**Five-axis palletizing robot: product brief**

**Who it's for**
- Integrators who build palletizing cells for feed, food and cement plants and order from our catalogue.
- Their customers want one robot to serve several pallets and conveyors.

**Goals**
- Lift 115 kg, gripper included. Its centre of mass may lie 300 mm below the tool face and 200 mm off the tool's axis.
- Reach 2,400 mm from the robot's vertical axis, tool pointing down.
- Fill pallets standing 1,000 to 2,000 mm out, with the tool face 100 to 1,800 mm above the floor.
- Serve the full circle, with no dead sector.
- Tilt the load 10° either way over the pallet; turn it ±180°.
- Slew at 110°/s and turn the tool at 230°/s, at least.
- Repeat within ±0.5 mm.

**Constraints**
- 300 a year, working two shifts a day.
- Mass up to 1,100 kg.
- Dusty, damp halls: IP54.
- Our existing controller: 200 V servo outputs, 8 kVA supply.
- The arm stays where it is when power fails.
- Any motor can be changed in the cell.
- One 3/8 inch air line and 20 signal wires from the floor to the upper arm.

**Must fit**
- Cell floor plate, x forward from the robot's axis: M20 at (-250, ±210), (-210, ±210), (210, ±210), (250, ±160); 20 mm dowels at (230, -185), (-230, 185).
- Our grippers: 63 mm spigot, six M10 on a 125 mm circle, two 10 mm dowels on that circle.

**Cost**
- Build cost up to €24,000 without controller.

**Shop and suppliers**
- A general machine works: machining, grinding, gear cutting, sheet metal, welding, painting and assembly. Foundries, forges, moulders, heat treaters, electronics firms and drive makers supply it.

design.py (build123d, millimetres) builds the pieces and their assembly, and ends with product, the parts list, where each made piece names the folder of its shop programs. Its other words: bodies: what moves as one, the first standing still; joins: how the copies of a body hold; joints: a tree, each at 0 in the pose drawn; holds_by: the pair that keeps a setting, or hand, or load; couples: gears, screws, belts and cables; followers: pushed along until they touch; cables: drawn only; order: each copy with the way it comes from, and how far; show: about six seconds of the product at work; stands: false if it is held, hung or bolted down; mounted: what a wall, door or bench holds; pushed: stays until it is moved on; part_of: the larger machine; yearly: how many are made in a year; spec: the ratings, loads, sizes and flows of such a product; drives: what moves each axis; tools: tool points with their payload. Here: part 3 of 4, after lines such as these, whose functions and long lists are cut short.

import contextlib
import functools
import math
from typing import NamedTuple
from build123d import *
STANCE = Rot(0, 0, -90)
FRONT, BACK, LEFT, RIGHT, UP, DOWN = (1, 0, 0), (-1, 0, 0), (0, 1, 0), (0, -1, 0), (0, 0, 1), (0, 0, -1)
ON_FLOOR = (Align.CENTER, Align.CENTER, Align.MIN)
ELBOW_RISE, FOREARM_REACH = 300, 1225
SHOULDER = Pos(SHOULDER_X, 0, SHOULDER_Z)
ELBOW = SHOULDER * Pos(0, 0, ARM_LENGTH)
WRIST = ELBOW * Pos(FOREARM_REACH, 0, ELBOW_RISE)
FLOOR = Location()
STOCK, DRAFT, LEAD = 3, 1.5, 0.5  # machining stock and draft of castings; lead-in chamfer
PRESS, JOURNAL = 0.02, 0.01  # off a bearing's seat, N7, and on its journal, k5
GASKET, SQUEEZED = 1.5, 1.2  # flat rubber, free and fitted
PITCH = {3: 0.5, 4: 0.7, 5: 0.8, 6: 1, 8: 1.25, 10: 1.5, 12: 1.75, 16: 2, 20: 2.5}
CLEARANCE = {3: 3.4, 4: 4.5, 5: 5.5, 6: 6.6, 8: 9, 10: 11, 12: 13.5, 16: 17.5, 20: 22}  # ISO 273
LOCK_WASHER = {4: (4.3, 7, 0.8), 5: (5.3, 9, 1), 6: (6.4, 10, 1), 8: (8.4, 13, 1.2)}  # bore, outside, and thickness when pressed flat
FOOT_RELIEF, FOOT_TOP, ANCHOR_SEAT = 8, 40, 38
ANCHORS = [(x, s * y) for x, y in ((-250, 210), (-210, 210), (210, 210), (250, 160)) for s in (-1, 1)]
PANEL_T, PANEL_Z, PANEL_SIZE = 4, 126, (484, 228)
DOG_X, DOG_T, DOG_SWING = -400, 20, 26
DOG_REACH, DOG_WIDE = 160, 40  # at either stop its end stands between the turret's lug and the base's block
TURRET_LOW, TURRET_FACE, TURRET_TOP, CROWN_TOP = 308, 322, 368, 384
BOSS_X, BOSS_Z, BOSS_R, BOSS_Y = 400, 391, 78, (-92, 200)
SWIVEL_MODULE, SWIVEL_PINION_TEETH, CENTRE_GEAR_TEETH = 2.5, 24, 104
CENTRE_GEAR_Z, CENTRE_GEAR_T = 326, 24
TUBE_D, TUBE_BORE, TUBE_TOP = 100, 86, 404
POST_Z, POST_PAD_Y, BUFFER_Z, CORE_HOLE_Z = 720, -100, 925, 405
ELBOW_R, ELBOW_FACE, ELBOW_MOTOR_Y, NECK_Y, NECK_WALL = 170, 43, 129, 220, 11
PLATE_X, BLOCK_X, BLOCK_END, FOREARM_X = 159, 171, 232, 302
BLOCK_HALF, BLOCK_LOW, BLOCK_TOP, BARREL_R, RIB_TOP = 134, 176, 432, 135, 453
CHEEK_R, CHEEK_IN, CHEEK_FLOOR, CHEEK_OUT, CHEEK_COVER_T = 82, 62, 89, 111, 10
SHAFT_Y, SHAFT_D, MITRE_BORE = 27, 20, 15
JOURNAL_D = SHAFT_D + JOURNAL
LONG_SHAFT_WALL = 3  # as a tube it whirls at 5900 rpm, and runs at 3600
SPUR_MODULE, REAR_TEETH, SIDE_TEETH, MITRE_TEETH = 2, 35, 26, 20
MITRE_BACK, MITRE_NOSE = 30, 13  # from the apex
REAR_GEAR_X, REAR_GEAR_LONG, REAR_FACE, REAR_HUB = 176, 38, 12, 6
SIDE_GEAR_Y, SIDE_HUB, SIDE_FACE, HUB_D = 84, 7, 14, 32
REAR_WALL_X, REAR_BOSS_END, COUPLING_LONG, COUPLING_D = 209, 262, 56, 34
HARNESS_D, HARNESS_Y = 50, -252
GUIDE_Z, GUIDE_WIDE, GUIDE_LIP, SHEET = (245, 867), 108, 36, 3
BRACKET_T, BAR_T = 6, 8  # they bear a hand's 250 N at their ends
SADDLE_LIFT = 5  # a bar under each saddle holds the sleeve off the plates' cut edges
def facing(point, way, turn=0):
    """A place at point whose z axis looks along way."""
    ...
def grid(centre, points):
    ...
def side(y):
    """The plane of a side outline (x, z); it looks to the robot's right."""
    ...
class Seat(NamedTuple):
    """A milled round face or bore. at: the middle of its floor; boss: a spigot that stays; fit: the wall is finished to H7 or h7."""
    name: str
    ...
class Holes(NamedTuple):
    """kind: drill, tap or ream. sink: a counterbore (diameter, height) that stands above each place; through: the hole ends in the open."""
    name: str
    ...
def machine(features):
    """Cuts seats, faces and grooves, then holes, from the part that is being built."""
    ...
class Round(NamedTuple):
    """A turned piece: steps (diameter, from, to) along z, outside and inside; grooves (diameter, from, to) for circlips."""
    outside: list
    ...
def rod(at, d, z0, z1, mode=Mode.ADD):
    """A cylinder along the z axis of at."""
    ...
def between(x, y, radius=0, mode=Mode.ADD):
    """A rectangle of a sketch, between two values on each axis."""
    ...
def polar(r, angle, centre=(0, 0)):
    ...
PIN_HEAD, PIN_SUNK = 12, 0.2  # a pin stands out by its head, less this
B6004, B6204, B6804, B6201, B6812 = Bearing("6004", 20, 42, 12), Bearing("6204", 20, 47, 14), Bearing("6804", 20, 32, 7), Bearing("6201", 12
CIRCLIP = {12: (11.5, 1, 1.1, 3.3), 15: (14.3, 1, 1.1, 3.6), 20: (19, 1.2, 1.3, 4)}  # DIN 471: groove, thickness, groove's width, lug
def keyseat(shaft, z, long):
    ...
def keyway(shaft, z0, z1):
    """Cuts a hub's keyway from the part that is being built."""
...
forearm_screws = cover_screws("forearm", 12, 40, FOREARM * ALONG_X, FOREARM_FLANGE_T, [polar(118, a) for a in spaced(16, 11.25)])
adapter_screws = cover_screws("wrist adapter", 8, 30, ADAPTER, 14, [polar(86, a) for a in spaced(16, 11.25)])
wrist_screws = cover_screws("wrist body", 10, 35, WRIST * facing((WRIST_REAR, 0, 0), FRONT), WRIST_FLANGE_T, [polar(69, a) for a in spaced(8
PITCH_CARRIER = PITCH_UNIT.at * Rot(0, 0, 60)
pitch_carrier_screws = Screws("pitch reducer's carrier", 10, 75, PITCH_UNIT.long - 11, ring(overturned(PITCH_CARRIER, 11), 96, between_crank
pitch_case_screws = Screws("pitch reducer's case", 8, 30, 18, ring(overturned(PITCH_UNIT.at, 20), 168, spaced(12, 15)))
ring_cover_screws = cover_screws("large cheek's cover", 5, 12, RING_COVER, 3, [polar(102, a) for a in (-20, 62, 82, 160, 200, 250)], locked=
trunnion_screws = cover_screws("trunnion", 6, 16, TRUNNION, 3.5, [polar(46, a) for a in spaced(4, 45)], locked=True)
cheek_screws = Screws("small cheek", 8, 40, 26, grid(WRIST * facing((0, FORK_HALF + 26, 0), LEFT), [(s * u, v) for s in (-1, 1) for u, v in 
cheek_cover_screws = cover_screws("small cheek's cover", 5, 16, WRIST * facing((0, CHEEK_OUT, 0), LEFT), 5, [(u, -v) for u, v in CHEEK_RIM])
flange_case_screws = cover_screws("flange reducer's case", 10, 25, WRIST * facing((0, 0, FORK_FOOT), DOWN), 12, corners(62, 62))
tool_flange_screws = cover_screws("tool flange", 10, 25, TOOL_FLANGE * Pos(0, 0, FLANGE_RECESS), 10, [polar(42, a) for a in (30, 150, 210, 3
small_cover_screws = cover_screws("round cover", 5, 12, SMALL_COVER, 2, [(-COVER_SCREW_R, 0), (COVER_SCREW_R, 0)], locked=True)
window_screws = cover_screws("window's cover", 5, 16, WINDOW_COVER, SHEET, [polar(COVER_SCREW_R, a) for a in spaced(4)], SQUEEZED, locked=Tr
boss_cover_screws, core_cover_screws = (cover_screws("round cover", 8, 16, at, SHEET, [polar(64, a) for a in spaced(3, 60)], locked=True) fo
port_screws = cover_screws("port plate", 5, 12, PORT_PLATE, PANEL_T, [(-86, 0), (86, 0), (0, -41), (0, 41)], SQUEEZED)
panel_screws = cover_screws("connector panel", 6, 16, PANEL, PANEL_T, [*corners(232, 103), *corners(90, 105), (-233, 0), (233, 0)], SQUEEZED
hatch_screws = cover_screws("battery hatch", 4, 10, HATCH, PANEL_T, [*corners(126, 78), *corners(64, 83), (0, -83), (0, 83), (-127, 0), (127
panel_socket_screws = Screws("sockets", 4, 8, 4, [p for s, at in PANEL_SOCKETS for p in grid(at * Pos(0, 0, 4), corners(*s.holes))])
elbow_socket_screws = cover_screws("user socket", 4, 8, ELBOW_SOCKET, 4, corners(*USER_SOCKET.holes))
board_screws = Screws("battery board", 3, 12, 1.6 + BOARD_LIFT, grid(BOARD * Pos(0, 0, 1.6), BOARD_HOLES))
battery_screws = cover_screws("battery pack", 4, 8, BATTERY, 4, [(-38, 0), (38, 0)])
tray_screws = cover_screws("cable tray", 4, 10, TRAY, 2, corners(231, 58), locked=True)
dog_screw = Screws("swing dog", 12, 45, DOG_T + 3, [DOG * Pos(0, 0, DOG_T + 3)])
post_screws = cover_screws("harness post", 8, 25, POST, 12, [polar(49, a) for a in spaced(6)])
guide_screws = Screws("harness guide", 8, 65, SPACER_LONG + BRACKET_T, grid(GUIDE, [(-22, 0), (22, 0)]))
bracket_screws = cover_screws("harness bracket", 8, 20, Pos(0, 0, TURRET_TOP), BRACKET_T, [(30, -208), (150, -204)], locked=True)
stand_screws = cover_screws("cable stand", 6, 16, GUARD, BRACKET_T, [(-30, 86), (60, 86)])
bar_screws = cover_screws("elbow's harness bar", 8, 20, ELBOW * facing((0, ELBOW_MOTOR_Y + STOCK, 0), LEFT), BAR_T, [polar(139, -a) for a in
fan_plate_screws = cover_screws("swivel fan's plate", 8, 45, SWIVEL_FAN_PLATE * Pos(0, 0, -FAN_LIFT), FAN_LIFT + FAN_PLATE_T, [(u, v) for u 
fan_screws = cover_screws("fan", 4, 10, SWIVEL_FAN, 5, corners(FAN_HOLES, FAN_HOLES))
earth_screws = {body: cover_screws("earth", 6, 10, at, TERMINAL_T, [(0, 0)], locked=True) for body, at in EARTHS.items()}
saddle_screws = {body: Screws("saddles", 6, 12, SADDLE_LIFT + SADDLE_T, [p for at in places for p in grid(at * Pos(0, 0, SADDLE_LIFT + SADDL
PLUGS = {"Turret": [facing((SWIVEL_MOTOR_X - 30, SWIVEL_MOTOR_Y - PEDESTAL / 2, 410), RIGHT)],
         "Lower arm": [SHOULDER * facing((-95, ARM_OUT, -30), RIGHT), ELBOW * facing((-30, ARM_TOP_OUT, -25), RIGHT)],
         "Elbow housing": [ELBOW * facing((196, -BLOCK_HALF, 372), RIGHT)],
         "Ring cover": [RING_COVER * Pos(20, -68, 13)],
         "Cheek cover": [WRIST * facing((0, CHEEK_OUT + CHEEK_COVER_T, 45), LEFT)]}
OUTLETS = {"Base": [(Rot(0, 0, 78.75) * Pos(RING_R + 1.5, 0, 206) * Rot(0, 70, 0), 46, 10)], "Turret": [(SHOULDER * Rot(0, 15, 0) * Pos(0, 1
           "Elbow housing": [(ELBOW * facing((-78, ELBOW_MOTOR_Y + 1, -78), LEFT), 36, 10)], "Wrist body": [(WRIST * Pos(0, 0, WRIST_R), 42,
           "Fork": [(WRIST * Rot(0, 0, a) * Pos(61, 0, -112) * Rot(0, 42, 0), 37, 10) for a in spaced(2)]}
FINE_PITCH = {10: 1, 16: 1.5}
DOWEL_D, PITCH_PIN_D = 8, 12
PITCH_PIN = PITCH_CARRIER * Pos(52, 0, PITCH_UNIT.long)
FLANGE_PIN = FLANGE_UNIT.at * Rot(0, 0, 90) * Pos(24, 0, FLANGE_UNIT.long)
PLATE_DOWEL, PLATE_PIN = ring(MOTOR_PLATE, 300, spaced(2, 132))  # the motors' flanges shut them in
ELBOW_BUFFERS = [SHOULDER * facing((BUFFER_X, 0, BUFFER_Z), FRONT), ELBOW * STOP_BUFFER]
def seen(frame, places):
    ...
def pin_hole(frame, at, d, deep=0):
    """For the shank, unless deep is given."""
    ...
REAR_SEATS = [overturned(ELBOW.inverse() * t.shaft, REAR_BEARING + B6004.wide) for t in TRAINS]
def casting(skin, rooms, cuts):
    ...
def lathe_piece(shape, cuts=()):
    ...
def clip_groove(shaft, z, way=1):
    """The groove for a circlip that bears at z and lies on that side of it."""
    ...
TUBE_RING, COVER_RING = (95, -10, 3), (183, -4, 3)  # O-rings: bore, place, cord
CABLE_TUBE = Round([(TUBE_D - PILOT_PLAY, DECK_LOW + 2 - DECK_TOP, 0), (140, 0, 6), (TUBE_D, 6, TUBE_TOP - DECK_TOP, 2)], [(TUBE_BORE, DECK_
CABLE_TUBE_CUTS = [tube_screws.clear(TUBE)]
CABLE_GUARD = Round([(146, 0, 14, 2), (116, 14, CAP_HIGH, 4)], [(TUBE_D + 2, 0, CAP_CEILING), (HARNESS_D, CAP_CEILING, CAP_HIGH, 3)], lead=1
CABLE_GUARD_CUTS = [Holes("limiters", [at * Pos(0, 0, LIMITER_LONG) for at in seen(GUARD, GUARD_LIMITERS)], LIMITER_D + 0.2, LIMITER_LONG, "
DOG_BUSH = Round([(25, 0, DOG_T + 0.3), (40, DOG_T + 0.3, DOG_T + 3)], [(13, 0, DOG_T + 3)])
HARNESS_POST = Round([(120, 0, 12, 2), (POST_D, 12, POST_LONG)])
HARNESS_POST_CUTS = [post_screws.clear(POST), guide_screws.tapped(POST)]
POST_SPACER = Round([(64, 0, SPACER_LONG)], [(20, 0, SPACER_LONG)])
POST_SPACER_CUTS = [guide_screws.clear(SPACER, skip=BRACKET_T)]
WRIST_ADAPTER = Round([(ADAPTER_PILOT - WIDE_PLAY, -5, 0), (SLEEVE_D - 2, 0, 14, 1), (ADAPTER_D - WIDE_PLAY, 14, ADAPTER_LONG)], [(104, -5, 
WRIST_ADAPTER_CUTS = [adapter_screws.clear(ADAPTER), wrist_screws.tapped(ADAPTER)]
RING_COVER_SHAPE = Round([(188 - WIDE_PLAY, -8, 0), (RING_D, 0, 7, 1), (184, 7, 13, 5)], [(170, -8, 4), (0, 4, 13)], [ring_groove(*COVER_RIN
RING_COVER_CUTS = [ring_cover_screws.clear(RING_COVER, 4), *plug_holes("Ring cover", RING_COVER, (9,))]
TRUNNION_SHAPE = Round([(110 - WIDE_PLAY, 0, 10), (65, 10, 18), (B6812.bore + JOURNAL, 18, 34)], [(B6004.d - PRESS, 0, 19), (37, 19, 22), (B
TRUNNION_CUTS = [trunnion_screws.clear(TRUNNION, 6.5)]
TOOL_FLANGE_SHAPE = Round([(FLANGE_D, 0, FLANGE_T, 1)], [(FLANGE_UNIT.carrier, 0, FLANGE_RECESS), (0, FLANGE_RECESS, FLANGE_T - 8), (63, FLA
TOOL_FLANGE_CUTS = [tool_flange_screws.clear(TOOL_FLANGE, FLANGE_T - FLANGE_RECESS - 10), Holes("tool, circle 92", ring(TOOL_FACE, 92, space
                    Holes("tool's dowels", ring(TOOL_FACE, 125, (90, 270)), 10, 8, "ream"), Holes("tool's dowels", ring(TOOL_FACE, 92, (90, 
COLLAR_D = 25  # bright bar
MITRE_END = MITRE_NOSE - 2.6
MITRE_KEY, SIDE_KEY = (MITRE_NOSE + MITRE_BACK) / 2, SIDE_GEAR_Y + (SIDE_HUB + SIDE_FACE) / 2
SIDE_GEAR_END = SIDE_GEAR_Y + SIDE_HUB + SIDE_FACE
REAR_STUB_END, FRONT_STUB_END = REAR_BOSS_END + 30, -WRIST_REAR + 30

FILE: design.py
REAR_STUB = Round([(JOURNAL_D, REAR_GEAR_X - 3, REAR_BEARING + B6004.wide), (COLLAR_D, REAR_BEARING + B6004.wide, REAR_BOSS_END - B6804.wide), (JOURNAL_D, REAR_BOSS_END - B6804.wide, REAR_STUB_END)], grooves=[clip_groove(SHAFT_D, REAR_GEAR_X, -1)])
REAR_STUB_CUTS = [keyseat(SHAFT_D, REAR_GEAR_X + REAR_GEAR_LONG / 2, 20), keyseat(SHAFT_D, REAR_STUB_END - 14, 20)]
FRONT_STUB = Round([(MITRE_BORE, MITRE_END, MITRE_BACK), (JOURNAL_D, MITRE_BACK, NOSE_BEARING + B6804.wide), (COLLAR_D, NOSE_BEARING + B6804.wide, FRONT_BEARING), (JOURNAL_D, FRONT_BEARING, FRONT_STUB_END)],
                   grooves=[clip_groove(MITRE_BORE, MITRE_NOSE, -1), clip_groove(SHAFT_D, FRONT_BEARING + B6004.wide)])
FRONT_STUB_CUTS = [keyseat(MITRE_BORE, MITRE_KEY, 12), keyseat(SHAFT_D, FRONT_STUB_END - 14, 20)]
UPPER_SHAFT = Round([(MITRE_BORE, MITRE_END, MITRE_BACK), (JOURNAL_D, MITRE_BACK, SIDE_GEAR_END + 3 - SHAFT_Y)], grooves=[clip_groove(MITRE_BORE, MITRE_NOSE, -1), clip_groove(SHAFT_D, SIDE_GEAR_END - SHAFT_Y)])
UPPER_SHAFT_CUTS = [keyseat(MITRE_BORE, MITRE_KEY, 12), keyseat(SHAFT_D, SIDE_KEY - SHAFT_Y, 14)]
LOWER_SHAFT = Round([(MITRE_BORE, MITRE_END, MITRE_BACK), (JOURNAL_D, MITRE_BACK, MITRE_BACK + B6004.wide), (COLLAR_D, MITRE_BACK + B6004.wide, SIDE_GEAR_Y - B6204.wide), (JOURNAL_D, SIDE_GEAR_Y - B6204.wide, SIDE_GEAR_END + 3)],
                    grooves=[clip_groove(MITRE_BORE, MITRE_NOSE, -1), clip_groove(SHAFT_D, SIDE_GEAR_END)])
LOWER_SHAFT_CUTS = [keyseat(MITRE_BORE, MITRE_KEY, 12), keyseat(SHAFT_D, SIDE_KEY, 14)]
IDLER_BEARING = 5
IDLER_PIN = Round([(12.04, CHEEK_IN + 2 - CHEEK_FLOOR, -1), (17, -1, IDLER_BEARING), (B6201.bore + JOURNAL, IDLER_BEARING, IDLER_BEARING + B6201.wide + 3)], grooves=[clip_groove(B6201.bore, IDLER_BEARING + B6201.wide)])
PIN_D, PIN_IN = 6, 15
COUPLING_OVERHANG = COUPLING_LONG - 2 * PIN_IN  # beyond the tube's end
COUPLING = Round([(COUPLING_D, 0, COUPLING_LONG)], [(JOURNAL_D + 0.02, 0, COUPLING_LONG)])
COUPLING_CUTS = [Holes("spring pin", [facing((0, COUPLING_D / 2, COUPLING_LONG - PIN_IN), LEFT)], PIN_D, COUPLING_D, through=True)]
LONG_SHAFT_LONG = FOREARM_REACH - FRONT_STUB_END - REAR_STUB_END - 2
LONG_SHAFT_CUTS = [Holes("spring pins", [facing((0, SHAFT_D / 2, z), LEFT) for z in (PIN_IN, LONG_SHAFT_LONG - PIN_IN)], PIN_D, SHAFT_D, through=True)]


def make_cable_tube():
    return lathe_piece(CABLE_TUBE, CABLE_TUBE_CUTS)


def make_cable_guard():
    return lathe_piece(CABLE_GUARD, CABLE_GUARD_CUTS)


def make_dog_bush():
    return lathe_piece(DOG_BUSH)


def make_harness_post():
    return lathe_piece(HARNESS_POST, HARNESS_POST_CUTS)


def make_post_spacer():
    return lathe_piece(POST_SPACER, POST_SPACER_CUTS)


def make_wrist_adapter():
    return lathe_piece(WRIST_ADAPTER, WRIST_ADAPTER_CUTS)


def make_ring_cover():
    return lathe_piece(RING_COVER_SHAPE, RING_COVER_CUTS)


def make_trunnion():
    return lathe_piece(TRUNNION_SHAPE, TRUNNION_CUTS)


def make_tool_flange():
    return lathe_piece(TOOL_FLANGE_SHAPE, TOOL_FLANGE_CUTS)


def make_rear_stub():
    return lathe_piece(REAR_STUB, REAR_STUB_CUTS)


def make_front_stub():
    return lathe_piece(FRONT_STUB, FRONT_STUB_CUTS)


def make_upper_cross_shaft():
    return lathe_piece(UPPER_SHAFT, UPPER_SHAFT_CUTS)


def make_lower_cross_shaft():
    return lathe_piece(LOWER_SHAFT, LOWER_SHAFT_CUTS)


def make_idler_pin():
    return lathe_piece(IDLER_PIN)


def make_coupling():
    with BuildPart() as coupling:
        add(COUPLING.body())
        keyway(SHAFT_D, 0, COUPLING_LONG)
        machine(COUPLING_CUTS)
    return coupling.part


def make_long_shaft():
    with BuildPart() as shaft:
        Cylinder(SHAFT_D / 2, LONG_SHAFT_LONG, align=ON_FLOOR)
        rod(FLOOR, SHAFT_D - 2 * LONG_SHAFT_WALL, 0, LONG_SHAFT_LONG, Mode.SUBTRACT)
        machine(LONG_SHAFT_CUTS)
    return shaft.part


# ======================================================================== Gears

class Gear(NamedTuple):
    """A spur gear: its turned blank, and involute teeth from z0 to z1 with one tooth on +x."""
    module: float
    teeth: int
    span: tuple
    blank: Round
    shaft: int = 0
    backlash: float = 0.15


def tips(module, teeth):
    return module * (teeth + 2)


def gear_piece(g, cuts=()):
    pitch = g.module * g.teeth / 2
    pressure = math.radians(20)
    base, root, tip = pitch * math.cos(pressure), pitch - 1.25 * g.module, pitch + g.module + 0.4
    start = max(base, root)

    def gap(r):
        return math.degrees((math.pi * g.module / 2 + g.backlash) / 2 / pitch - involute(pressure) + involute(math.acos(min(base / r, 1))))

    with BuildPart() as gear:
        add(g.blank.body())
        with BuildSketch(Plane.XY.offset(g.span[0]), mode=Mode.PRIVATE) as tooth_gap:
            with BuildLine():
                for way in (-1, 1):
                    ThreePointArc(*[polar(r, way * gap(r)) for r in (start, (start + tip) / 2, tip)])
                Line(polar(tip, -gap(tip)), polar(tip, gap(tip)))
                Polyline(*dict.fromkeys([polar(start, -gap(start)), polar(root, -gap(start)), polar(root, gap(start)), polar(start, gap(start))]))
            make_face()
        with PolarLocations(0, g.teeth, 180 / g.teeth):
            add(extrude(tooth_gap.sketch, g.span[1] - g.span[0], dir=UP, mode=Mode.PRIVATE), mode=Mode.SUBTRACT)
        if g.shaft:
            keyway(g.shaft, g.blank.outside[0][1], g.blank.outside[-1][2])
        machine(cuts)
    return gear.part


def hub_gear(teeth, hub, face, long):
    steps = [(HUB_D, 0, hub), (tips(SPUR_MODULE, teeth), hub, hub + face)] + [(HUB_D, hub + face, long)] * (long > hub + face)
    return Gear(SPUR_MODULE, teeth, (hub, hub + face), Round(steps, [(JOURNAL_D + 0.01, 0, long)]), SHAFT_D)


REAR_GEAR = hub_gear(REAR_TEETH, REAR_HUB, REAR_FACE, REAR_GEAR_LONG)
SIDE_GEAR = hub_gear(SIDE_TEETH, SIDE_HUB, SIDE_FACE, SIDE_HUB + SIDE_FACE)
IDLER_GEAR = Gear(SPUR_MODULE, SIDE_TEETH, (2, 2 + SIDE_FACE), Round([(tips(SPUR_MODULE, SIDE_TEETH), 2, 2 + SIDE_FACE)], [(28, 2, IDLER_BEARING), (B6201.d - PRESS, IDLER_BEARING, 2 + SIDE_FACE)]))
SWIVEL_PINION_GEAR = Gear(SWIVEL_MODULE, SWIVEL_PINION_TEETH, (PINION_LONG - PINION_FACE, PINION_LONG),
                          Round([(52, 0, PINION_LONG - PINION_FACE), (tips(SWIVEL_MODULE, SWIVEL_PINION_TEETH), PINION_LONG - PINION_FACE, PINION_LONG)],
                                [(LARGE.shaft[0] + 0.02, 0, 78), (36, 78, PINION_LONG - PINION_SINK), (43, PINION_LONG - PINION_SINK, PINION_LONG)]), LARGE.shaft[0])
CENTRE_GEAR_GEAR = Gear(SWIVEL_MODULE, CENTRE_GEAR_TEETH, (0, CENTRE_GEAR_T), Round([(tips(SWIVEL_MODULE, CENTRE_GEAR_TEETH), 0, CENTRE_GEAR_T)], [(136, 0, 4), (TUBE_D + 4, 4, 16), (150, 16, CENTRE_GEAR_T)]))
CENTRE_GEAR_CUTS = [centre_gear_screws.clear(CENTRE_GEAR)]

def make_rear_gear():
    return gear_piece(REAR_GEAR)


def make_side_gear():
    return gear_piece(SIDE_GEAR)


def make_idler_gear():
    return gear_piece(IDLER_GEAR)


def make_swivel_pinion():
    return gear_piece(SWIVEL_PINION_GEAR)


def make_centre_gear():
    return gear_piece(CENTRE_GEAR_GEAR, CENTRE_GEAR_CUTS)


# ======================================================================== Plates and bent sheet

PANEL_CUTS = [panel_screws.clear(PANEL), hatch_screws.tapped(PANEL, PANEL_T), panel_socket_screws.tapped(PANEL, PANEL_T), Holes("air port", seen(PANEL, [PANEL_AIR]), AIR_HOLE, PANEL_T, through=True)]
HATCH_CUTS = [hatch_screws.clear(HATCH), board_screws.tapped(HATCH, PANEL_T), battery_screws.tapped(HATCH, PANEL_T)]
PORT_PLATE_CUTS = [port_screws.clear(PORT_PLATE), elbow_socket_screws.tapped(PORT_PLATE, PANEL_T), Holes("air port", seen(PORT_PLATE, [ELBOW_AIR]), AIR_HOLE, PANEL_T, through=True)]
MOTOR_PLATE_T = BLOCK_X - PLATE_X
MOTOR_PLATE_CUTS = [*[Seat("motor's pilot", overturned(MOTOR_PLATE.inverse() * t.motor, MOTOR_PLATE_T + 0.5), SMALL.pilot[0], MOTOR_PLATE_T + 0.5, True) for t in TRAINS],
                    plate_screws.clear(MOTOR_PLATE), wrist_motor_screws.tapped(MOTOR_PLATE, MOTOR_PLATE_T), Holes("dowels", [p * Pos(0, 0, MOTOR_PLATE_T) for p in seen(MOTOR_PLATE, [PLATE_DOWEL, PLATE_PIN])], DOWEL_D, MOTOR_PLATE_T, "ream", (), True)]
PINION_WASHER_CUTS = [pinion_screw.clear(PINION_WASHER, deep=PINION_WASHER_T)]
DOG_CUTS = [Seat("pivot", Pos(0, 0, -0.5), 25.1, DOG_T + 0.5, True)]
FAN_PLATE_CUTS = [fan_plate_screws.clear(SWIVEL_FAN_PLATE, deep=FAN_PLATE_T), fan_screws.tapped(SWIVEL_FAN_PLATE, FAN_PLATE_T)]
BRACKET_CUTS = [bracket_screws.clear(FLOOR), saddle_screws["turret"].tapped(FLOOR, BRACKET_T)]
GUIDE_CUTS = [guide_screws.clear(GUIDE, deep=BRACKET_T), saddle_screws["lower arm"].tapped(GUIDE, BRACKET_T), earth_screws["lower arm"].tapped(GUIDE, BRACKET_T)]
STAND_CUTS = [stand_screws.clear(FLOOR)]
BAR_CUTS = [bar_screws.clear(ELBOW), saddle_screws["upper arm"].tapped(ELBOW, BAR_T)]


def make_connector_panel():
    with BuildPart() as panel:
        with BuildSketch():
            RectangleRounded(*PANEL_SIZE, 6)
            with Locations(tuple((PANEL.inverse() * HATCH).position)[:2]):
                RectangleRounded(HATCH_SIZE[0] - 32, HATCH_SIZE[1] - 32, 10, mode=Mode.SUBTRACT)
            for s, at in PANEL_SOCKETS:
                with Locations(tuple((PANEL.inverse() * at).position)[:2]):
                    Circle(s.body[0] / 2 + 0.5, mode=Mode.SUBTRACT) if s is USER_SOCKET else RectangleRounded(s.body[0] + 1, s.body[1] + 1, 5, mode=Mode.SUBTRACT)
        extrude(amount=PANEL_T)
        machine(PANEL_CUTS)
    return panel.part


def make_battery_hatch():
    with BuildPart() as hatch:
        with BuildSketch():
            RectangleRounded(*HATCH_SIZE, 12)
        extrude(amount=PANEL_T)
        machine(HATCH_CUTS)
    return hatch.part


def make_battery_board():
    with BuildPart() as board:
        with BuildSketch():
            Rectangle(*BOARD_SIZE)
            with Locations(*BOARD_HOLES):
                Circle(1.6, mode=Mode.SUBTRACT)
        extrude(amount=1.6)
    return board.part


def make_cable_tray():
    with BuildPart() as tray:
        with BuildSketch():
            RectangleRounded(480, 140, 8)
        extrude(amount=2)
        machine([tray_screws.clear(TRAY)])
    return tray.part


def make_round_cover():
    with BuildPart() as cover:
        Cylinder(BOSS_R - 3, SHEET, align=ON_FLOOR)
        machine([boss_cover_screws.clear(BOSS_COVER)])
    return cover.part


def make_small_cover():
    with BuildPart() as cover:
        Cylinder(COVER_R, 2, align=ON_FLOOR)
        machine([small_cover_screws.clear(SMALL_COVER)])
    return cover.part


def make_window_cover():
    with BuildPart() as cover:
        Cylinder(COVER_R, SHEET, align=ON_FLOOR)
        machine([window_screws.clear(WINDOW_COVER)])
    return cover.part


def make_pinion_washer():
    with BuildPart() as washer:
        Cylinder(21, PINION_WASHER_T, align=ON_FLOOR)
        machine(PINION_WASHER_CUTS)
    return washer.part


def make_port_plate():
    with BuildPart() as plate:
        with BuildSketch():
            SlotOverall(188, 98)
            with Locations(tuple((PORT_PLATE.inverse() * ELBOW_SOCKET).position)[:2]):
                Circle(USER_SOCKET.body[0] / 2 + 0.5, mode=Mode.SUBTRACT)
        extrude(amount=PANEL_T)
        machine(PORT_PLATE_CUTS)
    return plate.part


def gasket(outer, inner, screws, frame):
    """A flat seal under a cover, between two outlines (length, width, corner radius), as thick as it is cut."""
    with BuildPart() as seal:
        with BuildSketch():
            for (long, wide, radius), mode in ((outer, Mode.ADD), (inner, Mode.SUBTRACT)):
                Circle(radius, mode=mode) if long == 2 * radius else SlotOverall(long, wide, mode=mode) if wide == 2 * radius else RectangleRounded(long, wide, radius, mode=mode)
            with Locations(*[tuple(at.position)[:2] for at in seen(frame, screws.places)]):
                Circle(CLEARANCE[screws.d] / 2, mode=Mode.SUBTRACT)
        extrude(amount=GASKET)
    return seal.part


def make_panel_gasket():
    return gasket((*PANEL_SIZE, 6), (PANEL_SIZE[0] - 40, PANEL_SIZE[1] - 44, 20), panel_screws, PANEL)


def make_hatch_gasket():
    return gasket((*HATCH_SIZE, 12), (HATCH_SIZE[0] - 32, HATCH_SIZE[1] - 32, 10), hatch_screws, HATCH)


def make_port_gasket():
    return gasket((188, 98, 49), (150, 62, 31), port_screws, PORT_PLATE)


def make_window_gasket():
    return gasket((2 * COVER_R, 2 * COVER_R, COVER_R), (48, 48, 24), window_screws, WINDOW)


def motor_plate_blank():
    with BuildPart() as plate:
        with BuildSketch():
            between((-BLOCK_HALF, BLOCK_HALF), (ELBOW_RISE - BLOCK_TOP + 8, BLOCK_TOP - ELBOW_RISE), 14)
            with Locations(*[tuple(f.at.position)[:2] for f in MOTOR_PLATE_CUTS[:2]]):
                Circle(SMALL.pilot[0] / 2 - 1.5, mode=Mode.SUBTRACT)
        extrude(amount=MOTOR_PLATE_T)
    return plate.part


def make_motor_plate():
    return casting(motor_plate_blank(), (), MOTOR_PLATE_CUTS)


def dog_blank():
    with BuildPart() as dog:
        with BuildSketch():
            Circle(26)
            SlotCenterPoint(((DOG_REACH - DOG_WIDE / 2) / 2, 0), (0, 0), DOG_WIDE)
            Circle(11, mode=Mode.SUBTRACT)
        extrude(amount=DOG_T)
    return dog.part


def make_swing_dog():
    return casting(dog_blank(), (), DOG_CUTS)


def make_fan_plate():
    with BuildPart() as plate:
        with BuildSketch():
            between((-FAN_PLATE_HALF, FAN_PLATE_HALF), (-FAN_PLATE_HALF, 110), 8)
            between((-FAN_SIZE / 2, FAN_SIZE / 2), (0, 222), 8)
            for v in range(-56, 57, 14):  # the outlet, in slots that no finger passes
                with Locations((0, v)):
                    SlotOverall(round(2 * math.sqrt((FAN_SIZE / 2 - 4) ** 2 - v ** 2)), 8, mode=Mode.SUBTRACT)
        extrude(amount=FAN_PLATE_T)
        machine(FAN_PLATE_CUTS)
    return plate.part


def strip(plane, points, t, span):
    """Sheet of thickness t, bent along points (its middle line) with an inner radius of 1.5 t, and laid from span[0] to span[1] along the plane's normal."""
    with BuildPart() as bent:
        with BuildSketch(plane.offset(span[0])):
            with BuildLine() as line:
                FilletPolyline(*points, radius=2 * t)
            trace(line_width=t)
        extrude(amount=span[1] - span[0], dir=plane.z_dir)
    return bent.part


def make_harness_bracket():
    y, z = BRACKET_Y - BRACKET_T / 2, TURRET_TOP + BRACKET_T / 2
    with BuildPart() as bracket:
        add(strip(Plane.YZ, [(-186, z), (y, z), (y, 530)], BRACKET_T, (-40, 270)))
        with BuildSketch(side(-150)) as outline:
            Polygon((0, 360), (217, 360), (217, 386), (258, 463), (176, 512), (142, 477), (18, 477), (-29, 429), (0, 386), align=None)
            fillet(outline.vertices().filter_by(lambda v: v.Y > 400), 8)
        extrude(amount=150, mode=Mode.INTERSECT)
        machine(BRACKET_CUTS)
    return bracket.part


def make_cable_stand():
    z = CROWN_TOP + BRACKET_T / 2
    with BuildPart() as stand:
        add(strip(Plane.YZ, [(74, z), (STAND_Y, z), (STAND_Y, 660)], BRACKET_T, (-60, 100)))
        with BuildSketch(side(120)) as outline:
            Polygon((-50, 370), (85, 370), (85, 565), (-50, 645), align=None)
            fillet(outline.vertices().filter_by(lambda v: v.Y > 400), 10)
            with Locations(STAND_HOLE):
                Circle(STAND_HOLE_D / 2, mode=Mode.SUBTRACT)
        extrude(amount=60, mode=Mode.INTERSECT)
        machine(STAND_CUTS)
    return stand.part


def make_harness_guide():
    u = GUIDE_WIDE / 2
    with BuildPart() as guide:
        add(strip(Plane.XZ, [(-u, -GUIDE_LIP), (-u, -BRACKET_T / 2), (u, -BRACKET_T / 2), (u, -GUIDE_LIP)], BRACKET_T, (POST_Z - GUIDE_Z[1], POST_Z - GUIDE_Z[0])))
        machine(GUIDE_CUTS)
    return guide.part


def make_harness_bar():
    x, near, far = ELBOW_BAR_X + BAR_T / 2, HARNESS_Y + SLEEVE_LIFT + BAR_T / 2, ELBOW_MOTOR_Y + STOCK + BAR_T / 2
    low, high = ELBOW_BAR_Z[0], ELBOW_BAR_Z[1] + 30
    with BuildPart() as bar:
        add(strip(Plane.XY, [(x + 30, near), (x, near), (x, far), (x + 30, far)], BAR_T, (low, high)))
        for y, points in ((near, [(-40, high), (-40, 170), (-76, 110), (-68, 68), (34, 100), (0, 170), (0, high)]), (far, [(-40, high), (-40, 180), (-72, 140), (-66, 112), (30, 126), (30, 200), (0, high)])):
            with BuildSketch(side(y + BAR_T / 2)) as leg:
                Polygon(*points, align=None)
                fillet(leg.vertices().filter_by(lambda v: v.Y < 185), 8)
            extrude(amount=BAR_T, dir=RIGHT)
        machine(BAR_CUTS)
    return bar.part


# ======================================================================== Fitting: every copy, its body, and its step in the order of assembly

COPIES, BODIES, BOUGHT, JOINS = {}, {"base": []}, {}, []
ORDER = []
bench = [ORDER]


def point(at):
    """A place or a point of the robot, as the product's frame has it."""
    return [round(v, 3) for v in (STANCE * (at if isinstance(at, Location) else Pos(*at))).position]


def heading(way):
    """A direction, or the z axis of a place, as the product's frame has it."""
    return [round(v, 5) + 0 for v in (STANCE * Pos(Plane(way).z_dir if isinstance(way, Location) else Vector(way))).position]


def copy(piece, body, *places):
    known = COPIES.setdefault(piece, [])
    names = [f"{piece}-{len(known) + k + 1}" for k in range(len(places))]
    known += places
    BODIES.setdefault(body, []).extend(names)
    return names


def put(names, way=None, travel=0, then=None):
    """A step: the copies come from way; then is the move before that, for what goes in round a corner."""
    step = {"put": list(names)}
    if then:
        step["path"] = [[v * travel for v in heading(way)], heading(then)]
    elif way:
        step.update({"from": heading(way), "travel": travel})
    bench[-1].append(step)
    return names


def fit(piece, body, at, way=None, travel=0, then=None):
    return put(copy(piece, body, *(at if isinstance(at, list) else [at])), way, travel, then)


@contextlib.contextmanager
def group(name, way, travel):
    """What is built aside first."""
    bench.append([])
    yield
    steps = bench.pop()
    bench[-1].append({"group": name, "steps": steps})
    put(["@" + name], way, travel)


def bought(piece, name, **more):
    BOUGHT[piece] = {"bought": name, **more}
    return piece


def thread(d, pitch, at, deep, male=False):
    return {"male": male, "d": d, "pitch": pitch, "from": [round(v, 3) for v in at.position], "to": [round(v, 3) for v in (at * Pos(0, 0, -deep)).position]}


def threads(features):
    return [thread(f.d, f.thread_pitch(), at, f.deep) for f in features if f.kind == "tap" for at in f.places]


def screw(s):
    painted = any((s.d, s.long) == (p.d, p.long) for p in PAINTED_OVER)
    return bought(f"Screw M{s.d}x{s.long}", f"ISO4762 M{s.d}x{s.long}", finish=BLUE if painted else "blackened steel")


def lock_washer(d):
    return bought(f"Lock washer {d}", "serrated conical lock washer {} x {} x {}, captive on its screw".format(*LOCK_WASHER[d]), finish="blackened steel", material="spring steel")


def screw_in(s, body, clear=10):
    if s.locked:  # each screw brings its washer
        for at in s.places:
            with group(f"{screw(s)}-{len(COPIES.get(screw(s), [])) + 1} with its washer", at, s.long + clear):
                fit(screw(s), body, at * Pos(0, 0, s.washer()))
                fit(lock_washer(s.d), body, at, flipped(at), s.long)
        return
    for way in dict.fromkeys(tuple(round(v, 5) for v in Plane(at).z_dir) for at in s.places):
        fit(screw(s), body, [at for at in s.places if (Plane(at).z_dir - Vector(way)).length < 0.01], way, s.long + clear)


def flipped(at):
    return at * Rot(180, 0, 0)


def fit_bearing(b, at, inner_body, outer_body, way=None, travel=0):
    clearance = " C3" if b in (B6004, B6201) else ""  # both their rings are pressed, in the trunnion and in the idler
    name = f"ball bearing {b.size} 2RS{clearance}, {b.bore} x {b.d} x {b.wide}" if clearance or b is B6812 else f"BEARING {b.size}"
    inner = copy(bought(f"Inner ring {b.size}", name, finish="steel"), inner_body, at)
    outer = copy(bought(f"Outer ring {b.size}", name, finish="steel"), outer_body, at)
    put(inner + outer, way, travel)
    return inner[0], outer[0]


def fit_key(shaft, body, at, seat):
    piece = bought(f"Key {seat.wide}x{seat.long}", f"parallel key DIN 6885 A {seat.wide} x {seat.wide} x {seat.long}", finish="steel", material="steel C45")
    JOINS.append([shaft, fit(piece, body, at * seat.at, at * seat.at, 10)[0], "press"])


def fit_circlip(d, body, at, travel=8, then=None):
    """The ring bears on z = 0 of at, and comes from +z."""
    piece = bought(f"Circlip {d}", f"shaft circlip DIN 471 {d} x {CIRCLIP[d][1]}", finish="blackened steel", material="spring steel", flexible=True)
    return fit(piece, body, at, at, travel, then)


def fit_bore_circlip(body, at, travel):
    return fit(bought("Circlip 42", "bore circlip DIN 472 42 x 1.75", finish="blackened steel", material="spring steel", flexible=True), body, at, at, travel)


def fit_mitre(body, apex, then=None):
    gear = fit(bought("Mitre gear", "mitre gear, module 2, 20 teeth, hardened, bore 15 with keyway", finish="steel", material="case-hardening steel 16MnCr5"), body, mitre_on(apex), flipped(apex), 21, then)
    fit_circlip(MITRE_BORE, body, overturned(apex, MITRE_NOSE), 8, then)
    return gear[0]


def fit_seal(shaft, d, wide, body, at, housing, travel, rubber="NBR"):
    piece = bought(f"Shaft seal {shaft}", f"rotary shaft seal {shaft} x {d} x {wide}, type A, {rubber.lower()}", finish="black rubber", material=f"rubber {rubber}")
    JOINS.append([housing, fit(piece, body, flipped(at * Pos(0, 0, wide)), at, travel)[0], "press"])


def fit_plugs(piece, body):
    for at in PLUGS[piece]:
        fit(bought("Grease plug", "screw plug DIN 908 M10 x 1", finish="zinc steel", material="mild steel S235", threads=[thread(10, 1, FLOOR, 8, True)]), body, at, at, 14)


def fit_outlet(piece, body):
    for at, _, d in OUTLETS[piece]:
        name = bought(f"Outlet screw {d}", f"taper screw DIN 906 M{d} x {FINE_PITCH[d]}", finish="zinc steel", material="mild steel S235", threads=[thread(d, FINE_PITCH[d], FLOOR, 8, True)])
        fit(name, body, at * Pos(0, 0, 4 + 2 * FINE_PITCH[d] - d), at, 22)


def fit_o_ring(piece, body, frame, bore, z, cord, way):
    fit(bought(piece, f"ORING {bore}x{cord}", finish="black rubber"), body, frame * Pos(0, 0, z), way, 30)


def fit_gasket(piece, body, cover):
    fit(piece, body, cover * Pos(0, 0, -SQUEEZED), cover, 40)


def fit_grommet(piece, name, body, at, housing, way, travel):
    JOINS.append([housing, fit(bought(piece, name, finish="black rubber", material="rubber NBR"), body, at, way, travel)[0], "press"])


def press_pin(piece, d, body, at, housing):
    """It stands out along z of at."""
    JOINS.append([housing, fit(piece, body, at * Pos(0, 0, -d - PIN_SUNK), at, 30)[0], "press"])


def fit_diamond_pin(d, body, at, housing):
    press_pin(bought(f"Diamond pin {d}", f"diamond locating pin {d} x {d + PIN_HEAD}, hardened and ground, shank m6, head g6", finish="steel", material="case-hardening steel 16MnCr5"), d, body, at, housing)


def fit_earth(body):
    """On a spot that is kept free of paint."""
    fit(bought("Ring terminal", "tinned tubular cable lug M6 for 6 mm2, bare", finish="nickel", material="copper", grams=3), body, EARTHS[body], EARTHS[body], 20)
    screw_in(earth_screws[body], body)


def fit_buffer(body, at):
    fit(bought("Buffer", "rubber buffer 30 x 20, stud M8", finish="black rubber", material="rubber NR", grams=25, threads=[thread(8, PITCH[8], FLOOR, BUFFER_STUD, True)]), body, at, at, BUFFER_STUD + 4)


def fit_air_port(body, at, wall):
    fit(bought("Air port", "bulkhead air fitting G3/8, push-in for a 12 mm hose, with sealing ring", finish="nickel", material="brass CW617N",
               threads=[thread(AIR_THREAD, AIR_PITCH, FLOOR, 14, True), thread(AIR_THREAD, AIR_PITCH, Pos(0, 0, 14), 11)]), body, at, at, 26)
    fit(bought("Port screw", "taper screw DIN 906 R3/8", finish="nickel", material="brass CW617N", threads=[thread(AIR_THREAD, AIR_PITCH, FLOOR, 10, True)]), body, at * Pos(0, 0, 16), at, 14)
    fit(bought("Port nut", "lock nut G3/8", finish="nickel", material="brass CW617N", threads=[thread(AIR_THREAD, AIR_PITCH, Pos(0, 0, 8), 8)]), body, overturned(at, -wall), flipped(at), 30)


SOCKET_NAMES = {POWER_SOCKET: ("Power socket", "keyed panel socket with gasket, 500 V, 9 poles of 50 A, 20 of 16 A, and earth", 260), SIGNAL_SOCKET: ("Encoder socket", "keyed panel socket with gasket, 40 poles, 50 V 5 A", 120),
                USER_SOCKET: ("User socket", "keyed round panel socket with gasket and cap, 24 poles, 250 V 3 A", 70)}


def fit_socket(s, body, at):
    piece, name, grams = SOCKET_NAMES[s]
    fit(bought(piece, name, finish="aluminium", material="aluminium A380", grams=grams), body, at, at, 30)


def motor_parts(m, body, at, rotor_body, rotor_at):
    """The copies of one motor; the stator is the second, the rotor the last."""
    looks = {"frame": "black paint", "stator": "copper", "rotor": "steel", "brake": "blackened steel", "encoder": "green plastic", "bearing": "steel"}
    for (part, finish), kilos in zip(looks.items(), m.kilos):
        tapped = {"threads": [thread(10, PITCH[10], Pos(0, 0, m.shaft[2]), 25)]} if part == "rotor" and m is not SMALL else {}
        bought(f"{m.name} {part}", m.bought, finish=finish, grams=round(1000 * kilos), **tapped)
    return put([*[copy(f"{m.name} {part}", body, at)[0] for part in ("frame", "stator", "brake", "encoder")],
                *copy(f"{m.name} bearing", body, *[at * Pos(0, 0, z) for z in m.bearings()]), *copy(f"{m.name} rotor", rotor_body, rotor_at)])


CASE_HOLES = {SWIVEL_UNIT.name: [swivel_case_screws.clear(SWIVEL_UNIT.at, 56)], SHOULDER_UNIT.name: [shoulder_case_screws.tapped(SHOULDER_UNIT.at)], ELBOW_UNIT.name: [elbow_case_screws.clear(ELBOW_UNIT.at)],
              PITCH_UNIT.name: [pitch_case_screws.clear(PITCH_UNIT.at), Holes("ways for a driver", [p * Pos(0, 0, 19) for p in seen(PITCH_UNIT.at, pitch_carrier_screws.places)], 20, 7, through=True)], FLANGE_UNIT.name: [flange_case_screws.clear(FLANGE_UNIT.at)]}
CARRIER_HOLES = {SWIVEL_UNIT.name: [swivel_carrier_screws.tapped(SWIVEL_UNIT.at), wing_screws.tapped(SWIVEL_UNIT.at)], SHOULDER_UNIT.name: [shoulder_carrier_screws.tapped(SHOULDER_UNIT.at)],
                 ELBOW_UNIT.name: [elbow_carrier_screws.tapped(ELBOW_CARRIER)], PITCH_UNIT.name: [pitch_carrier_screws.clear(PITCH_CARRIER, 12), pin_hole(PITCH_CARRIER, PITCH_PIN, PITCH_PIN_D, PIN_HEAD + 0.5)],
                 FLANGE_UNIT.name: [tool_flange_screws.tapped(FLANGE_UNIT.at), pin_hole(FLANGE_UNIT.at, FLANGE_PIN, DOWEL_D, PIN_HEAD + 0.5)]}
INPUT_HOLES = {SWIVEL_UNIT.name: [centre_gear_screws.tapped(SWIVEL_UNIT.at)]}


def reducer_parts(r, case_body, carrier_body, input_body, carrier_at=None, input_at=None):
    """The copies of one reducer, with the O-rings on its case and its carrier."""
    for part, share, holes in (("case", 0.34, CASE_HOLES), ("carrier", 0.4, CARRIER_HOLES), ("gears", 0.18, {}), ("bearing", 0.02, {}), ("input", 0.05 if r is SWIVEL_UNIT else 0.017, INPUT_HOLES)):
        tapped = threads(holes.get(r.name, []))
        finish = BLUE if part == "case" and r in (SWIVEL_UNIT, SHOULDER_UNIT, FLANGE_UNIT) else "steel"
        bought(f"{r.name} {part}", r.bought, finish=finish, grams=round(1000 * share * r.kilos), **({"threads": tapped} if tapped else {}))
    journal = copy(bought(f"{r.name} journal", r.bought, finish="steel"), carrier_body, r.at * Pos(0, 0, r.journal[2])) if r.journal else []
    put([*journal, *copy(f"{r.name} case", case_body, r.at), *copy(f"{r.name} bearing", case_body, r.at * Pos(0, 0, r.ends[0] - 0.8 * r.race()), r.at * Pos(0, 0, r.ends[1])),
         *copy(f"{r.name} carrier", carrier_body, carrier_at or r.at), *copy(f"{r.name} gears", carrier_body, carrier_at or r.at), *copy(f"{r.name} input", input_body, input_at or r.at)])
    ring_name = bought(f"{r.name} O-ring", "ORING {}x{}".format(*r.o_ring()), finish="black rubber")
    fit(ring_name, case_body, r.at * Pos(0, 0, r.seal[1]), r.at if r is ELBOW_UNIT or r is PITCH_UNIT else flipped(r.at), 60)
    if r.carrier_seal:
        fit_o_ring(f"{r.name} carrier ring", carrier_body, r.at, *r.carrier_seal, flipped(r.at) if r is ELBOW_UNIT else r.at)


BLUE, BLACK = "#2f6cb3 paint", "black paint"
PAINTED_OVER = (swivel_case_screws, swivel_carrier_screws, shoulder_carrier_screws, shoulder_case_screws, elbow_carrier_screws, post_screws, forearm_screws, adapter_screws, wrist_screws, ring_cover_screws, cheek_cover_screws)

# ---- Base
fit("Base", "base", FLOOR)
fit(bought("Anchor bolt", "hexagon anchor bolt M20, class 12.9, zinc flake coated to ISO 10683", finish="zinc steel", hosted=True, threads=[thread(20, PITCH[20], FLOOR, ANCHOR_SEAT, True)]), "base", grid(Pos(0, 0, ANCHOR_SEAT), ANCHORS), UP, 70)
with group("cable tube", UP, 80):
    fit("Cable tube", "base", TUBE)
    fit_o_ring("Tube O-ring", "base", TUBE, *TUBE_RING, DOWN)
fit_outlet("Base", "base")
fit_earth("base")
screw_in(tube_screws, "base", 60)
with group("swivel reducer", UP, 230):
    reducer_parts(SWIVEL_UNIT, "base", "turret", "swivel input")
screw_in(swivel_case_screws, "base", 60)
fit("Centre gear", "swivel input", CENTRE_GEAR, UP, 100)
screw_in(centre_gear_screws, "swivel input", 20)
fit("Swing dog", "swing dog", DOG, UP, 50)
fit("Dog bush", "base", DOG, UP, 50)
screw_in(dog_screw, "base")
fit_gasket("Panel gasket", "base", PANEL)
with group("connector panel", BACK, 60):
    fit("Connector panel", "base", PANEL)
    for socket_size, socket_at in PANEL_SOCKETS:
        fit_socket(socket_size, "base", socket_at)
    screw_in(panel_socket_screws, "base", 30)
    fit_air_port("base", PANEL_AIR, PANEL_T)
screw_in(panel_screws, "base", 30)
fit_gasket("Hatch gasket", "base", HATCH)
with group("battery hatch", BACK, 60):
    fit("Battery hatch", "base", HATCH)
    fit(bought("Battery pack", "lithium battery pack 3.6 V 8 Ah in a plastic case, with resettable fuse, lead and keyed plug", finish="grey plastic", grams=110), "base", BATTERY, FRONT, 30)
    screw_in(battery_screws, "base", 25)
    fit(bought("Board spacer", "spacer sleeve 3.2 x 6 x 7", finish="white plastic", material="PA6"), "base", grid(BOARD * Pos(0, 0, -BOARD_LIFT), BOARD_HOLES), FRONT, 30)
    fit("Battery board", "base", BOARD, FRONT, 30)
    screw_in(board_screws, "base", 20)
screw_in(hatch_screws, "base", 30)
fit("Cable tray", "base", TRAY, DOWN, 30)
screw_in(tray_screws, "base")

# ---- Turret, with the swivel and shoulder drives
fit("Turret", "turret", FLOOR, UP, 120)
screw_in(swivel_carrier_screws, "turret", 30)
screw_in(wing_screws, "turret", 460)
fit_seal(TUBE_D, 120, 12, "turret", GUARD * Pos(0, 0, -12), "Turret-1", 50)
fit("Cable guard", "turret", GUARD, UP, 40)
fit(bought("Limiter sleeve", "headed compression limiter for M4, 4.5 x 6 x 8", finish="zinc steel", material="mild steel S235"), "turret", GUARD_LIMITERS, UP, 50)
screw_in(guard_screws, "turret", 50)
with group("swivel motor", UP, 400):
    swivel_motor = motor_parts(LARGE, "turret", SWIVEL_MOTOR, "swivel rotor", SWIVEL_ROTOR)
    fit("Swivel pinion", "swivel rotor", SWIVEL_PINION, DOWN, 90)
    fit("Pinion washer", "swivel rotor", PINION_WASHER, DOWN, 30)
    screw_in(pinion_screw, "swivel rotor", 20)
screw_in(swivel_motor_screws, "turret", 200)
with group("shoulder reducer", RIGHT, 320):
    reducer_parts(SHOULDER_UNIT, "lower arm", "turret", "shoulder rotor")
screw_in(shoulder_carrier_screws, "turret", 30)
fit_seal(50, 72, 8, "turret", overturned(SHOULDER_MOTOR, 19), "Turret-1", 40, "FKM")
with group("shoulder motor", LEFT, 130):
    shoulder_motor = motor_parts(HEAVY, "turret", SHOULDER_MOTOR, "shoulder rotor", SHOULDER_MOTOR * Rot(0, 0, 180))
screw_in(shoulder_motor_screws, "turret", 200)
screw_in(shoulder_input_screw, "shoulder rotor")
fit_plugs("Turret", "turret")
fit_outlet("Turret", "turret")
fit_buffer("turret", SHOULDER_BUFFERS[0])
fit_buffer("turret", SHOULDER_BUFFERS[1])
for grommet_at, lead_d in zip(WING_GROMMETS, (16, 8)):
    fit_grommet(f"Grommet {lead_d}", f"slit rubber grommet 46 x 40, bore {lead_d}", "turret", grommet_at, "Turret-1", UP, 110)
fit("Round cover", "turret", BOSS_COVER, RIGHT, 160)
screw_in(boss_cover_screws, "turret", 160)

# ---- Lower arm
fit("Lower arm", "lower arm", SHOULDER, RIGHT, 400)
screw_in(shoulder_case_screws, "lower arm", 40)
fit_plugs("Lower arm", "lower arm")
fit_buffer("lower arm", ELBOW_BUFFERS[0])
fit_buffer("lower arm", ELBOW_BUFFERS[1])
fit("Round cover", "lower arm", CORE_COVER, LEFT, 30)
screw_in(core_cover_screws, "lower arm")

# ---- Elbow
with group("elbow", LEFT, 260):
    fit("Elbow housing", "upper arm", ELBOW)
    with group("elbow reducer", RIGHT, 310):
        reducer_parts(ELBOW_UNIT, "upper arm", "lower arm", "elbow rotor", ELBOW_CARRIER)
    screw_in(elbow_case_screws, "upper arm", 60)
    fit("Small cover", "upper arm", SMALL_COVER, RIGHT, 30)
    screw_in(small_cover_screws, "upper arm")
    fit_seal(50, 72, 8, "upper arm", overturned(ELBOW_MOTOR, 19), "Elbow housing-1", 120, "FKM")
    with group("elbow motor", LEFT, 190):
        elbow_motor = motor_parts(LARGE, "upper arm", ELBOW_MOTOR, "elbow rotor", ELBOW_MOTOR * Rot(0, 0, -135))
    screw_in(elbow_motor_screws, "upper arm", 200)
    screw_in(elbow_input_screw, "elbow rotor")
screw_in(elbow_carrier_screws, "lower arm", 40)
fit_plugs("Elbow housing", "upper arm")
fit_outlet("Elbow housing", "upper arm")
fit_grommet("Twin grommet", "slit rubber grommet 38 x 44, two bores of 12", "upper arm", ELBOW_GROMMET, "Elbow housing-1", BACK, 50)

# ---- The wrist's motors and long shafts
rear_gears, wrist_motors, front_mitres = {}, {}, {}
for t, seat in zip(TRAINS, REAR_SEATS):
    body = f"{t.name} shaft"
    with group(f"{t.name} rear stub", BACK, 160):
        stub = fit("Rear stub", body, t.shaft)[0]
        JOINS.append([stub, fit_bearing(B6004, t.shaft * Pos(0, 0, REAR_BEARING), body, "upper arm", BACK, 60)[0], "press"])
        JOINS.append([stub, fit_bearing(B6804, t.shaft * Pos(0, 0, REAR_BOSS_END - B6804.wide), body, "upper arm", FRONT, 50)[0], "press"])
        for seat_of_key in REAR_STUB_CUTS:
            fit_key(stub, body, t.shaft, seat_of_key)
    fit_bore_circlip("upper arm", ELBOW * seat * Pos(0, 0, B6004.wide), 60)
for t in TRAINS[::-1]:
    rear_gears[t.name] = fit("Rear gear", f"{t.name} shaft", t.gear(t.shaft, REAR_GEAR_X), BACK, 60)
    fit_circlip(SHAFT_D, f"{t.name} shaft", overturned(t.shaft, REAR_GEAR_X), 20)
press_pin(bought(f"Dowel {DOWEL_D}", f"ISO2338 {DOWEL_D}x{DOWEL_D + PIN_HEAD}", finish="steel"), DOWEL_D, "upper arm", PLATE_DOWEL, "Elbow housing-1")
fit_diamond_pin(DOWEL_D, "upper arm", PLATE_PIN, "Elbow housing-1")
fit("Motor plate", "upper arm", MOTOR_PLATE, BACK, 30)
screw_in(plate_screws, "upper arm")
for t in TRAINS:
    with group(f"{t.name} motor", BACK, 80):
        wrist_motors[t.name] = motor_parts(SMALL, "upper arm", t.motor, f"{t.name} rotor", t.rotor)
        rear_gears[t.name] += fit("Rear gear", f"{t.name} rotor", t.gear(t.rotor, SMALL.shaft[1]), FRONT, 50)
        fit_circlip(SHAFT_D, f"{t.name} rotor", t.rotor * Pos(0, 0, SMALL.shaft[1] + REAR_GEAR_LONG))
screw_in(wrist_motor_screws, "upper arm", 180)
for t in TRAINS:
    body = f"{t.name} shaft"
    with group(f"{t.name} long shaft", FRONT, 50):
        long_shaft = fit("Long shaft", body, t.shaft * Pos(0, 0, REAR_STUB_END + 1))[0]
        for at in (t.shaft * Pos(0, 0, REAR_STUB_END + 1 - COUPLING_OVERHANG), t.apex * Pos(0, 0, FRONT_STUB_END + 1 - COUPLING_OVERHANG)):
            coupling = fit("Coupling", body, at, flipped(at), 40)[0]
            pin_at = at * COUPLING_CUTS[0].places[0] * Pos(0, 0, -COUPLING_D + 1)
            pin = fit(bought("Spring pin", "slotted spring pin ISO 8752 6 x 32, heavy duty", finish="blackened steel", material="spring steel"), body, pin_at, pin_at, 40)[0]
            JOINS += [[coupling, pin, "press"], [long_shaft, pin, "press"]]
fit("Forearm", "upper arm", FOREARM, FRONT, 760)
screw_in(forearm_screws, "upper arm")
fit("Wrist adapter", "upper arm", ADAPTER, FRONT, 60)
screw_in(adapter_screws, "upper arm", 30)

# ---- Wrist
with group("wrist body", FRONT, 50):
    fit("Wrist body", "upper arm", WRIST)
    fit_outlet("Wrist body", "upper arm")
    for t in TRAINS:
        body = f"{t.name} shaft"
        with group(f"{t.name} front stub", BACK, 200):
            stub = fit("Front stub", body, t.apex)[0]
            JOINS.append([stub, fit_bearing(B6804, t.apex * Pos(0, 0, NOSE_BEARING), body, "upper arm", FRONT, 50)[0], "press"])
            JOINS.append([stub, fit_bearing(B6004, t.apex * Pos(0, 0, FRONT_BEARING), body, "upper arm", BACK, 60)[0], "press"])
            fit_circlip(SHAFT_D, body, t.apex * Pos(0, 0, FRONT_BEARING + B6004.wide), 45)
            for seat_of_key in FRONT_STUB_CUTS:
                fit_key(stub, body, t.apex, seat_of_key)
        fit_bore_circlip("upper arm", t.apex * Pos(0, 0, FRONT_BEARING + B6004.wide), 45)
        front_mitres[t.name] = fit_mitre(body, t.apex, (0, 90 if t.flipped else -90, 0))
for at in wrist_screws.places:
    fit(screw(wrist_screws), "upper arm", at, FRONT, wrist_screws.long + 4, (WRIST.inverse() * at).position.project_to_plane(Plane.YZ))
fit_diamond_pin(PITCH_PIN_D, "upper arm", flipped(PITCH_PIN), "Wrist body-1")
fit_gasket("Window gasket", "upper arm", WINDOW_COVER)
fit("Window cover", "upper arm", WINDOW_COVER, FRONT, 30)
screw_in(window_screws, "upper arm")
with group("trunnion", LEFT, 40):
    fit("Trunnion", "upper arm", TRUNNION)
    JOINS.append(["Trunnion-1", fit_bearing(B6812, TRUNNION * Pos(0, 0, 18), "upper arm", "fork", LEFT, 30)[0], "press"])
    with group("upper cross shaft", RIGHT, 70):
        fit("Upper cross shaft", "upper cross shaft", UPPER_APEX)
        first_bearing = fit_bearing(B6004, TRUNNION * Pos(0, 0, 7), "upper cross shaft", "upper arm", RIGHT, 40)
    for inner, outer in (first_bearing, fit_bearing(B6004, TRUNNION * Pos(0, 0, 22), "upper cross shaft", "upper arm", LEFT, 45)):
        JOINS += [["Trunnion-1", outer, "press"], ["Upper cross shaft-1", inner, "press"]]
    for seat_of_key in UPPER_SHAFT_CUTS:
        fit_key("Upper cross shaft-1", "upper cross shaft", UPPER_APEX, seat_of_key)
    upper_mitre = fit_mitre("upper cross shaft", UPPER_APEX)
screw_in(trunnion_screws, "upper arm", 45)
with group("fork", RIGHT, 200):
    fit("Fork", "fork", WRIST)
    fit_outlet("Fork", "fork")
    with group("lower cross shaft", LEFT, 90):
        fit("Lower cross shaft", "lower cross shaft", LOWER_APEX)
        for b, z, way in ((B6004, MITRE_BACK, RIGHT), (B6204, SIDE_GEAR_Y - B6204.wide, LEFT)):
            JOINS.append(["Lower cross shaft-1", fit_bearing(b, LOWER_APEX * Pos(0, 0, z), "lower cross shaft", "fork", way, 50)[0], "press"])
        for seat_of_key in LOWER_SHAFT_CUTS:
            fit_key("Lower cross shaft-1", "lower cross shaft", LOWER_APEX, seat_of_key)
        lower_mitre = fit_mitre("lower cross shaft", LOWER_APEX)
    with group("flange reducer", DOWN, 60):
        reducer_parts(FLANGE_UNIT, "fork", "flange", "flange input", input_at=FLANGE_APEX * Pos(0, 0, MITRE_BACK - FLANGE_UNIT.shaft[0][2]))
        flange_mitre = fit_mitre("flange input", FLANGE_APEX)
    screw_in(flange_case_screws, "fork", 50)
with group("pitch reducer", RIGHT, 120):
    reducer_parts(PITCH_UNIT, "fork", "upper arm", "pitch input", PITCH_CARRIER, mitre_on(PITCH_APEX) * Pos(0, 0, -PITCH_UNIT.shaft[1][1]))
    pitch_mitre = fit_mitre("pitch input", PITCH_APEX)
screw_in(pitch_carrier_screws, "upper arm", 30)
screw_in(pitch_case_screws, "fork", 40)
with group("large cheek's cover", RIGHT, 30):
    fit("Ring cover", "fork", RING_COVER)
    fit_o_ring("Cover O-ring", "fork", RING_COVER, *COVER_RING, LEFT)
screw_in(ring_cover_screws, "fork")
fit_plugs("Ring cover", "fork")
with group("small cheek", LEFT, 70):
    fit("Cheek", "fork", WRIST)
    JOINS.append(["Cheek-1", fit("Idler pin", "fork", IDLER, LEFT, 60)[0], "press"])
screw_in(cheek_screws, "fork", 20)
for body, apex in (("upper cross shaft", UPPER_APEX * Pos(0, 0, -SHAFT_Y)), ("lower cross shaft", LOWER_APEX)):
    fit("Side gear", body, apex * Pos(0, 0, SIDE_GEAR_Y), LEFT, 40)
    fit_circlip(SHAFT_D, body, apex * Pos(0, 0, SIDE_GEAR_END))
with group("idler", LEFT, 30):
    fit("Idler gear", "idler", IDLER)
    inner, outer = fit_bearing(B6201, IDLER * Pos(0, 0, IDLER_BEARING), "fork", "idler", LEFT, 20)
    JOINS += [["Idler gear-1", outer, "press"], ["Idler pin-1", inner, "press"]]
fit_circlip(B6201.bore, "fork", IDLER * Pos(0, 0, IDLER_BEARING + B6201.wide), 10)
fit("Cheek cover", "fork", WRIST, LEFT, 30)
screw_in(cheek_cover_screws, "fork")
fit_plugs("Cheek cover", "fork")
with group("tool flange", DOWN, 30):
    fit("Tool flange", "flange", TOOL_FLANGE)
    fit_diamond_pin(DOWEL_D, "flange", flipped(FLANGE_PIN), "Tool flange-1")
screw_in(tool_flange_screws, "flange", 20)

# ---- The swivel motor's fan, and what carries the harness
FAN_NAME = "axial fan 150 x 50, 200 V AC 30 W, double-insulated and impedance-protected, with guard"
fit(bought("Fan spacer", f"spacer sleeve 8.4 x 16 x {FAN_LIFT}", finish="zinc steel", material="mild steel S235"), "turret", [p * Pos(0, 0, -fan_plate_screws.grip) for p in fan_plate_screws.places], BACK, 30)
fit("Fan plate", "turret", SWIVEL_FAN_PLATE, BACK, 240)
screw_in(fan_plate_screws, "turret")
put([name for part, grams in (("Fan frame", 600), ("Fan rotor", 200)) for name in copy(bought(part, FAN_NAME, finish="black plastic", grams=grams), "turret", SWIVEL_FAN)], BACK, 40)
screw_in(fan_screws, "turret", FAN_DEEP)
with group("cable stand", UP, 30):
    fit("Cable stand", "turret", FLOOR)
    fit(bought("Edge grommet", "rubber grommet for a hole of 74 in 6 mm plate", finish="black rubber", material="rubber NBR"), "turret", facing((STAND_HOLE[0], STAND_Y - BRACKET_T / 2, STAND_HOLE[1]), LEFT), RIGHT, 20)
screw_in(stand_screws, "turret")
fit("Harness bracket", "turret", FLOOR, UP, 30)
screw_in(bracket_screws, "turret")
fit("Harness post", "lower arm", POST, RIGHT, 30)
screw_in(post_screws, "lower arm")
fit("Post spacer", "lower arm", SPACER, RIGHT, 30)
fit("Harness guide", "lower arm", GUIDE, RIGHT, 60)
screw_in(guide_screws, "lower arm")
fit_earth("lower arm")
fit("Harness bar", "upper arm", ELBOW, LEFT, 2, (-200, 0, 0))
screw_in(bar_screws, "upper arm")
for body, places in SADDLES.items():
    for at in places:
        fit(bought("Saddle bar", "spacer bar of a saddle clamp for a 50 mm conduit, with round edges", finish="zinc steel", material="mild steel S235"), body, at, at, 20)
        fit(bought("Saddle", "saddle clamp for a 50 mm conduit", finish="zinc steel", material="steel DC01"), body, at * Pos(0, 0, SADDLE_LIFT), at, 20)
    screw_in(saddle_screws[body], body)
fit_gasket("Port gasket", "upper arm", PORT_PLATE)
with group("port plate", LEFT, 40):
    fit("Port plate", "upper arm", PORT_PLATE)
    fit_socket(USER_SOCKET, "upper arm", ELBOW_SOCKET)
    screw_in(elbow_socket_screws, "upper arm", 30)
    fit_air_port("upper arm", ELBOW_AIR, PANEL_T)
screw_in(port_screws, "upper arm")


def copies(piece, shape):
    return [STANCE * at * shape for at in COPIES[piece]]


# ======================================================================== Cables

def cable(d, finish, *runs):
    """runs: a body, then its points; a point may bring its direction, or else follows its neighbours."""
    stops = [(body, *((Vector(p[0]), Vector(p[1])) if len(p) == 2 else (Vector(p), None))) for body, *points in runs for p in points]
    ways = [way or (stops[min(k + 1, len(stops) - 1)][1] - at).normalized() + (at - stops[max(k - 1, 0)][1]).normalized() if 0 < k < len(stops) - 1 or way else stops[k or 1][1] - stops[(k or 1) - 1][1]
            for k, (_, at, way) in enumerate(stops)]
    return {"d": d, "finish": finish, "through": [[body, point(at), heading(way.normalized())] for (body, at, _), way in zip(stops, ways)]}


def plug(at, z=0, way=-1):
    """Where a lead meets a socket, going in or, with way 1, coming out."""
    return (at * Pos(0, 0, z)).position, Plane(at).z_dir * way
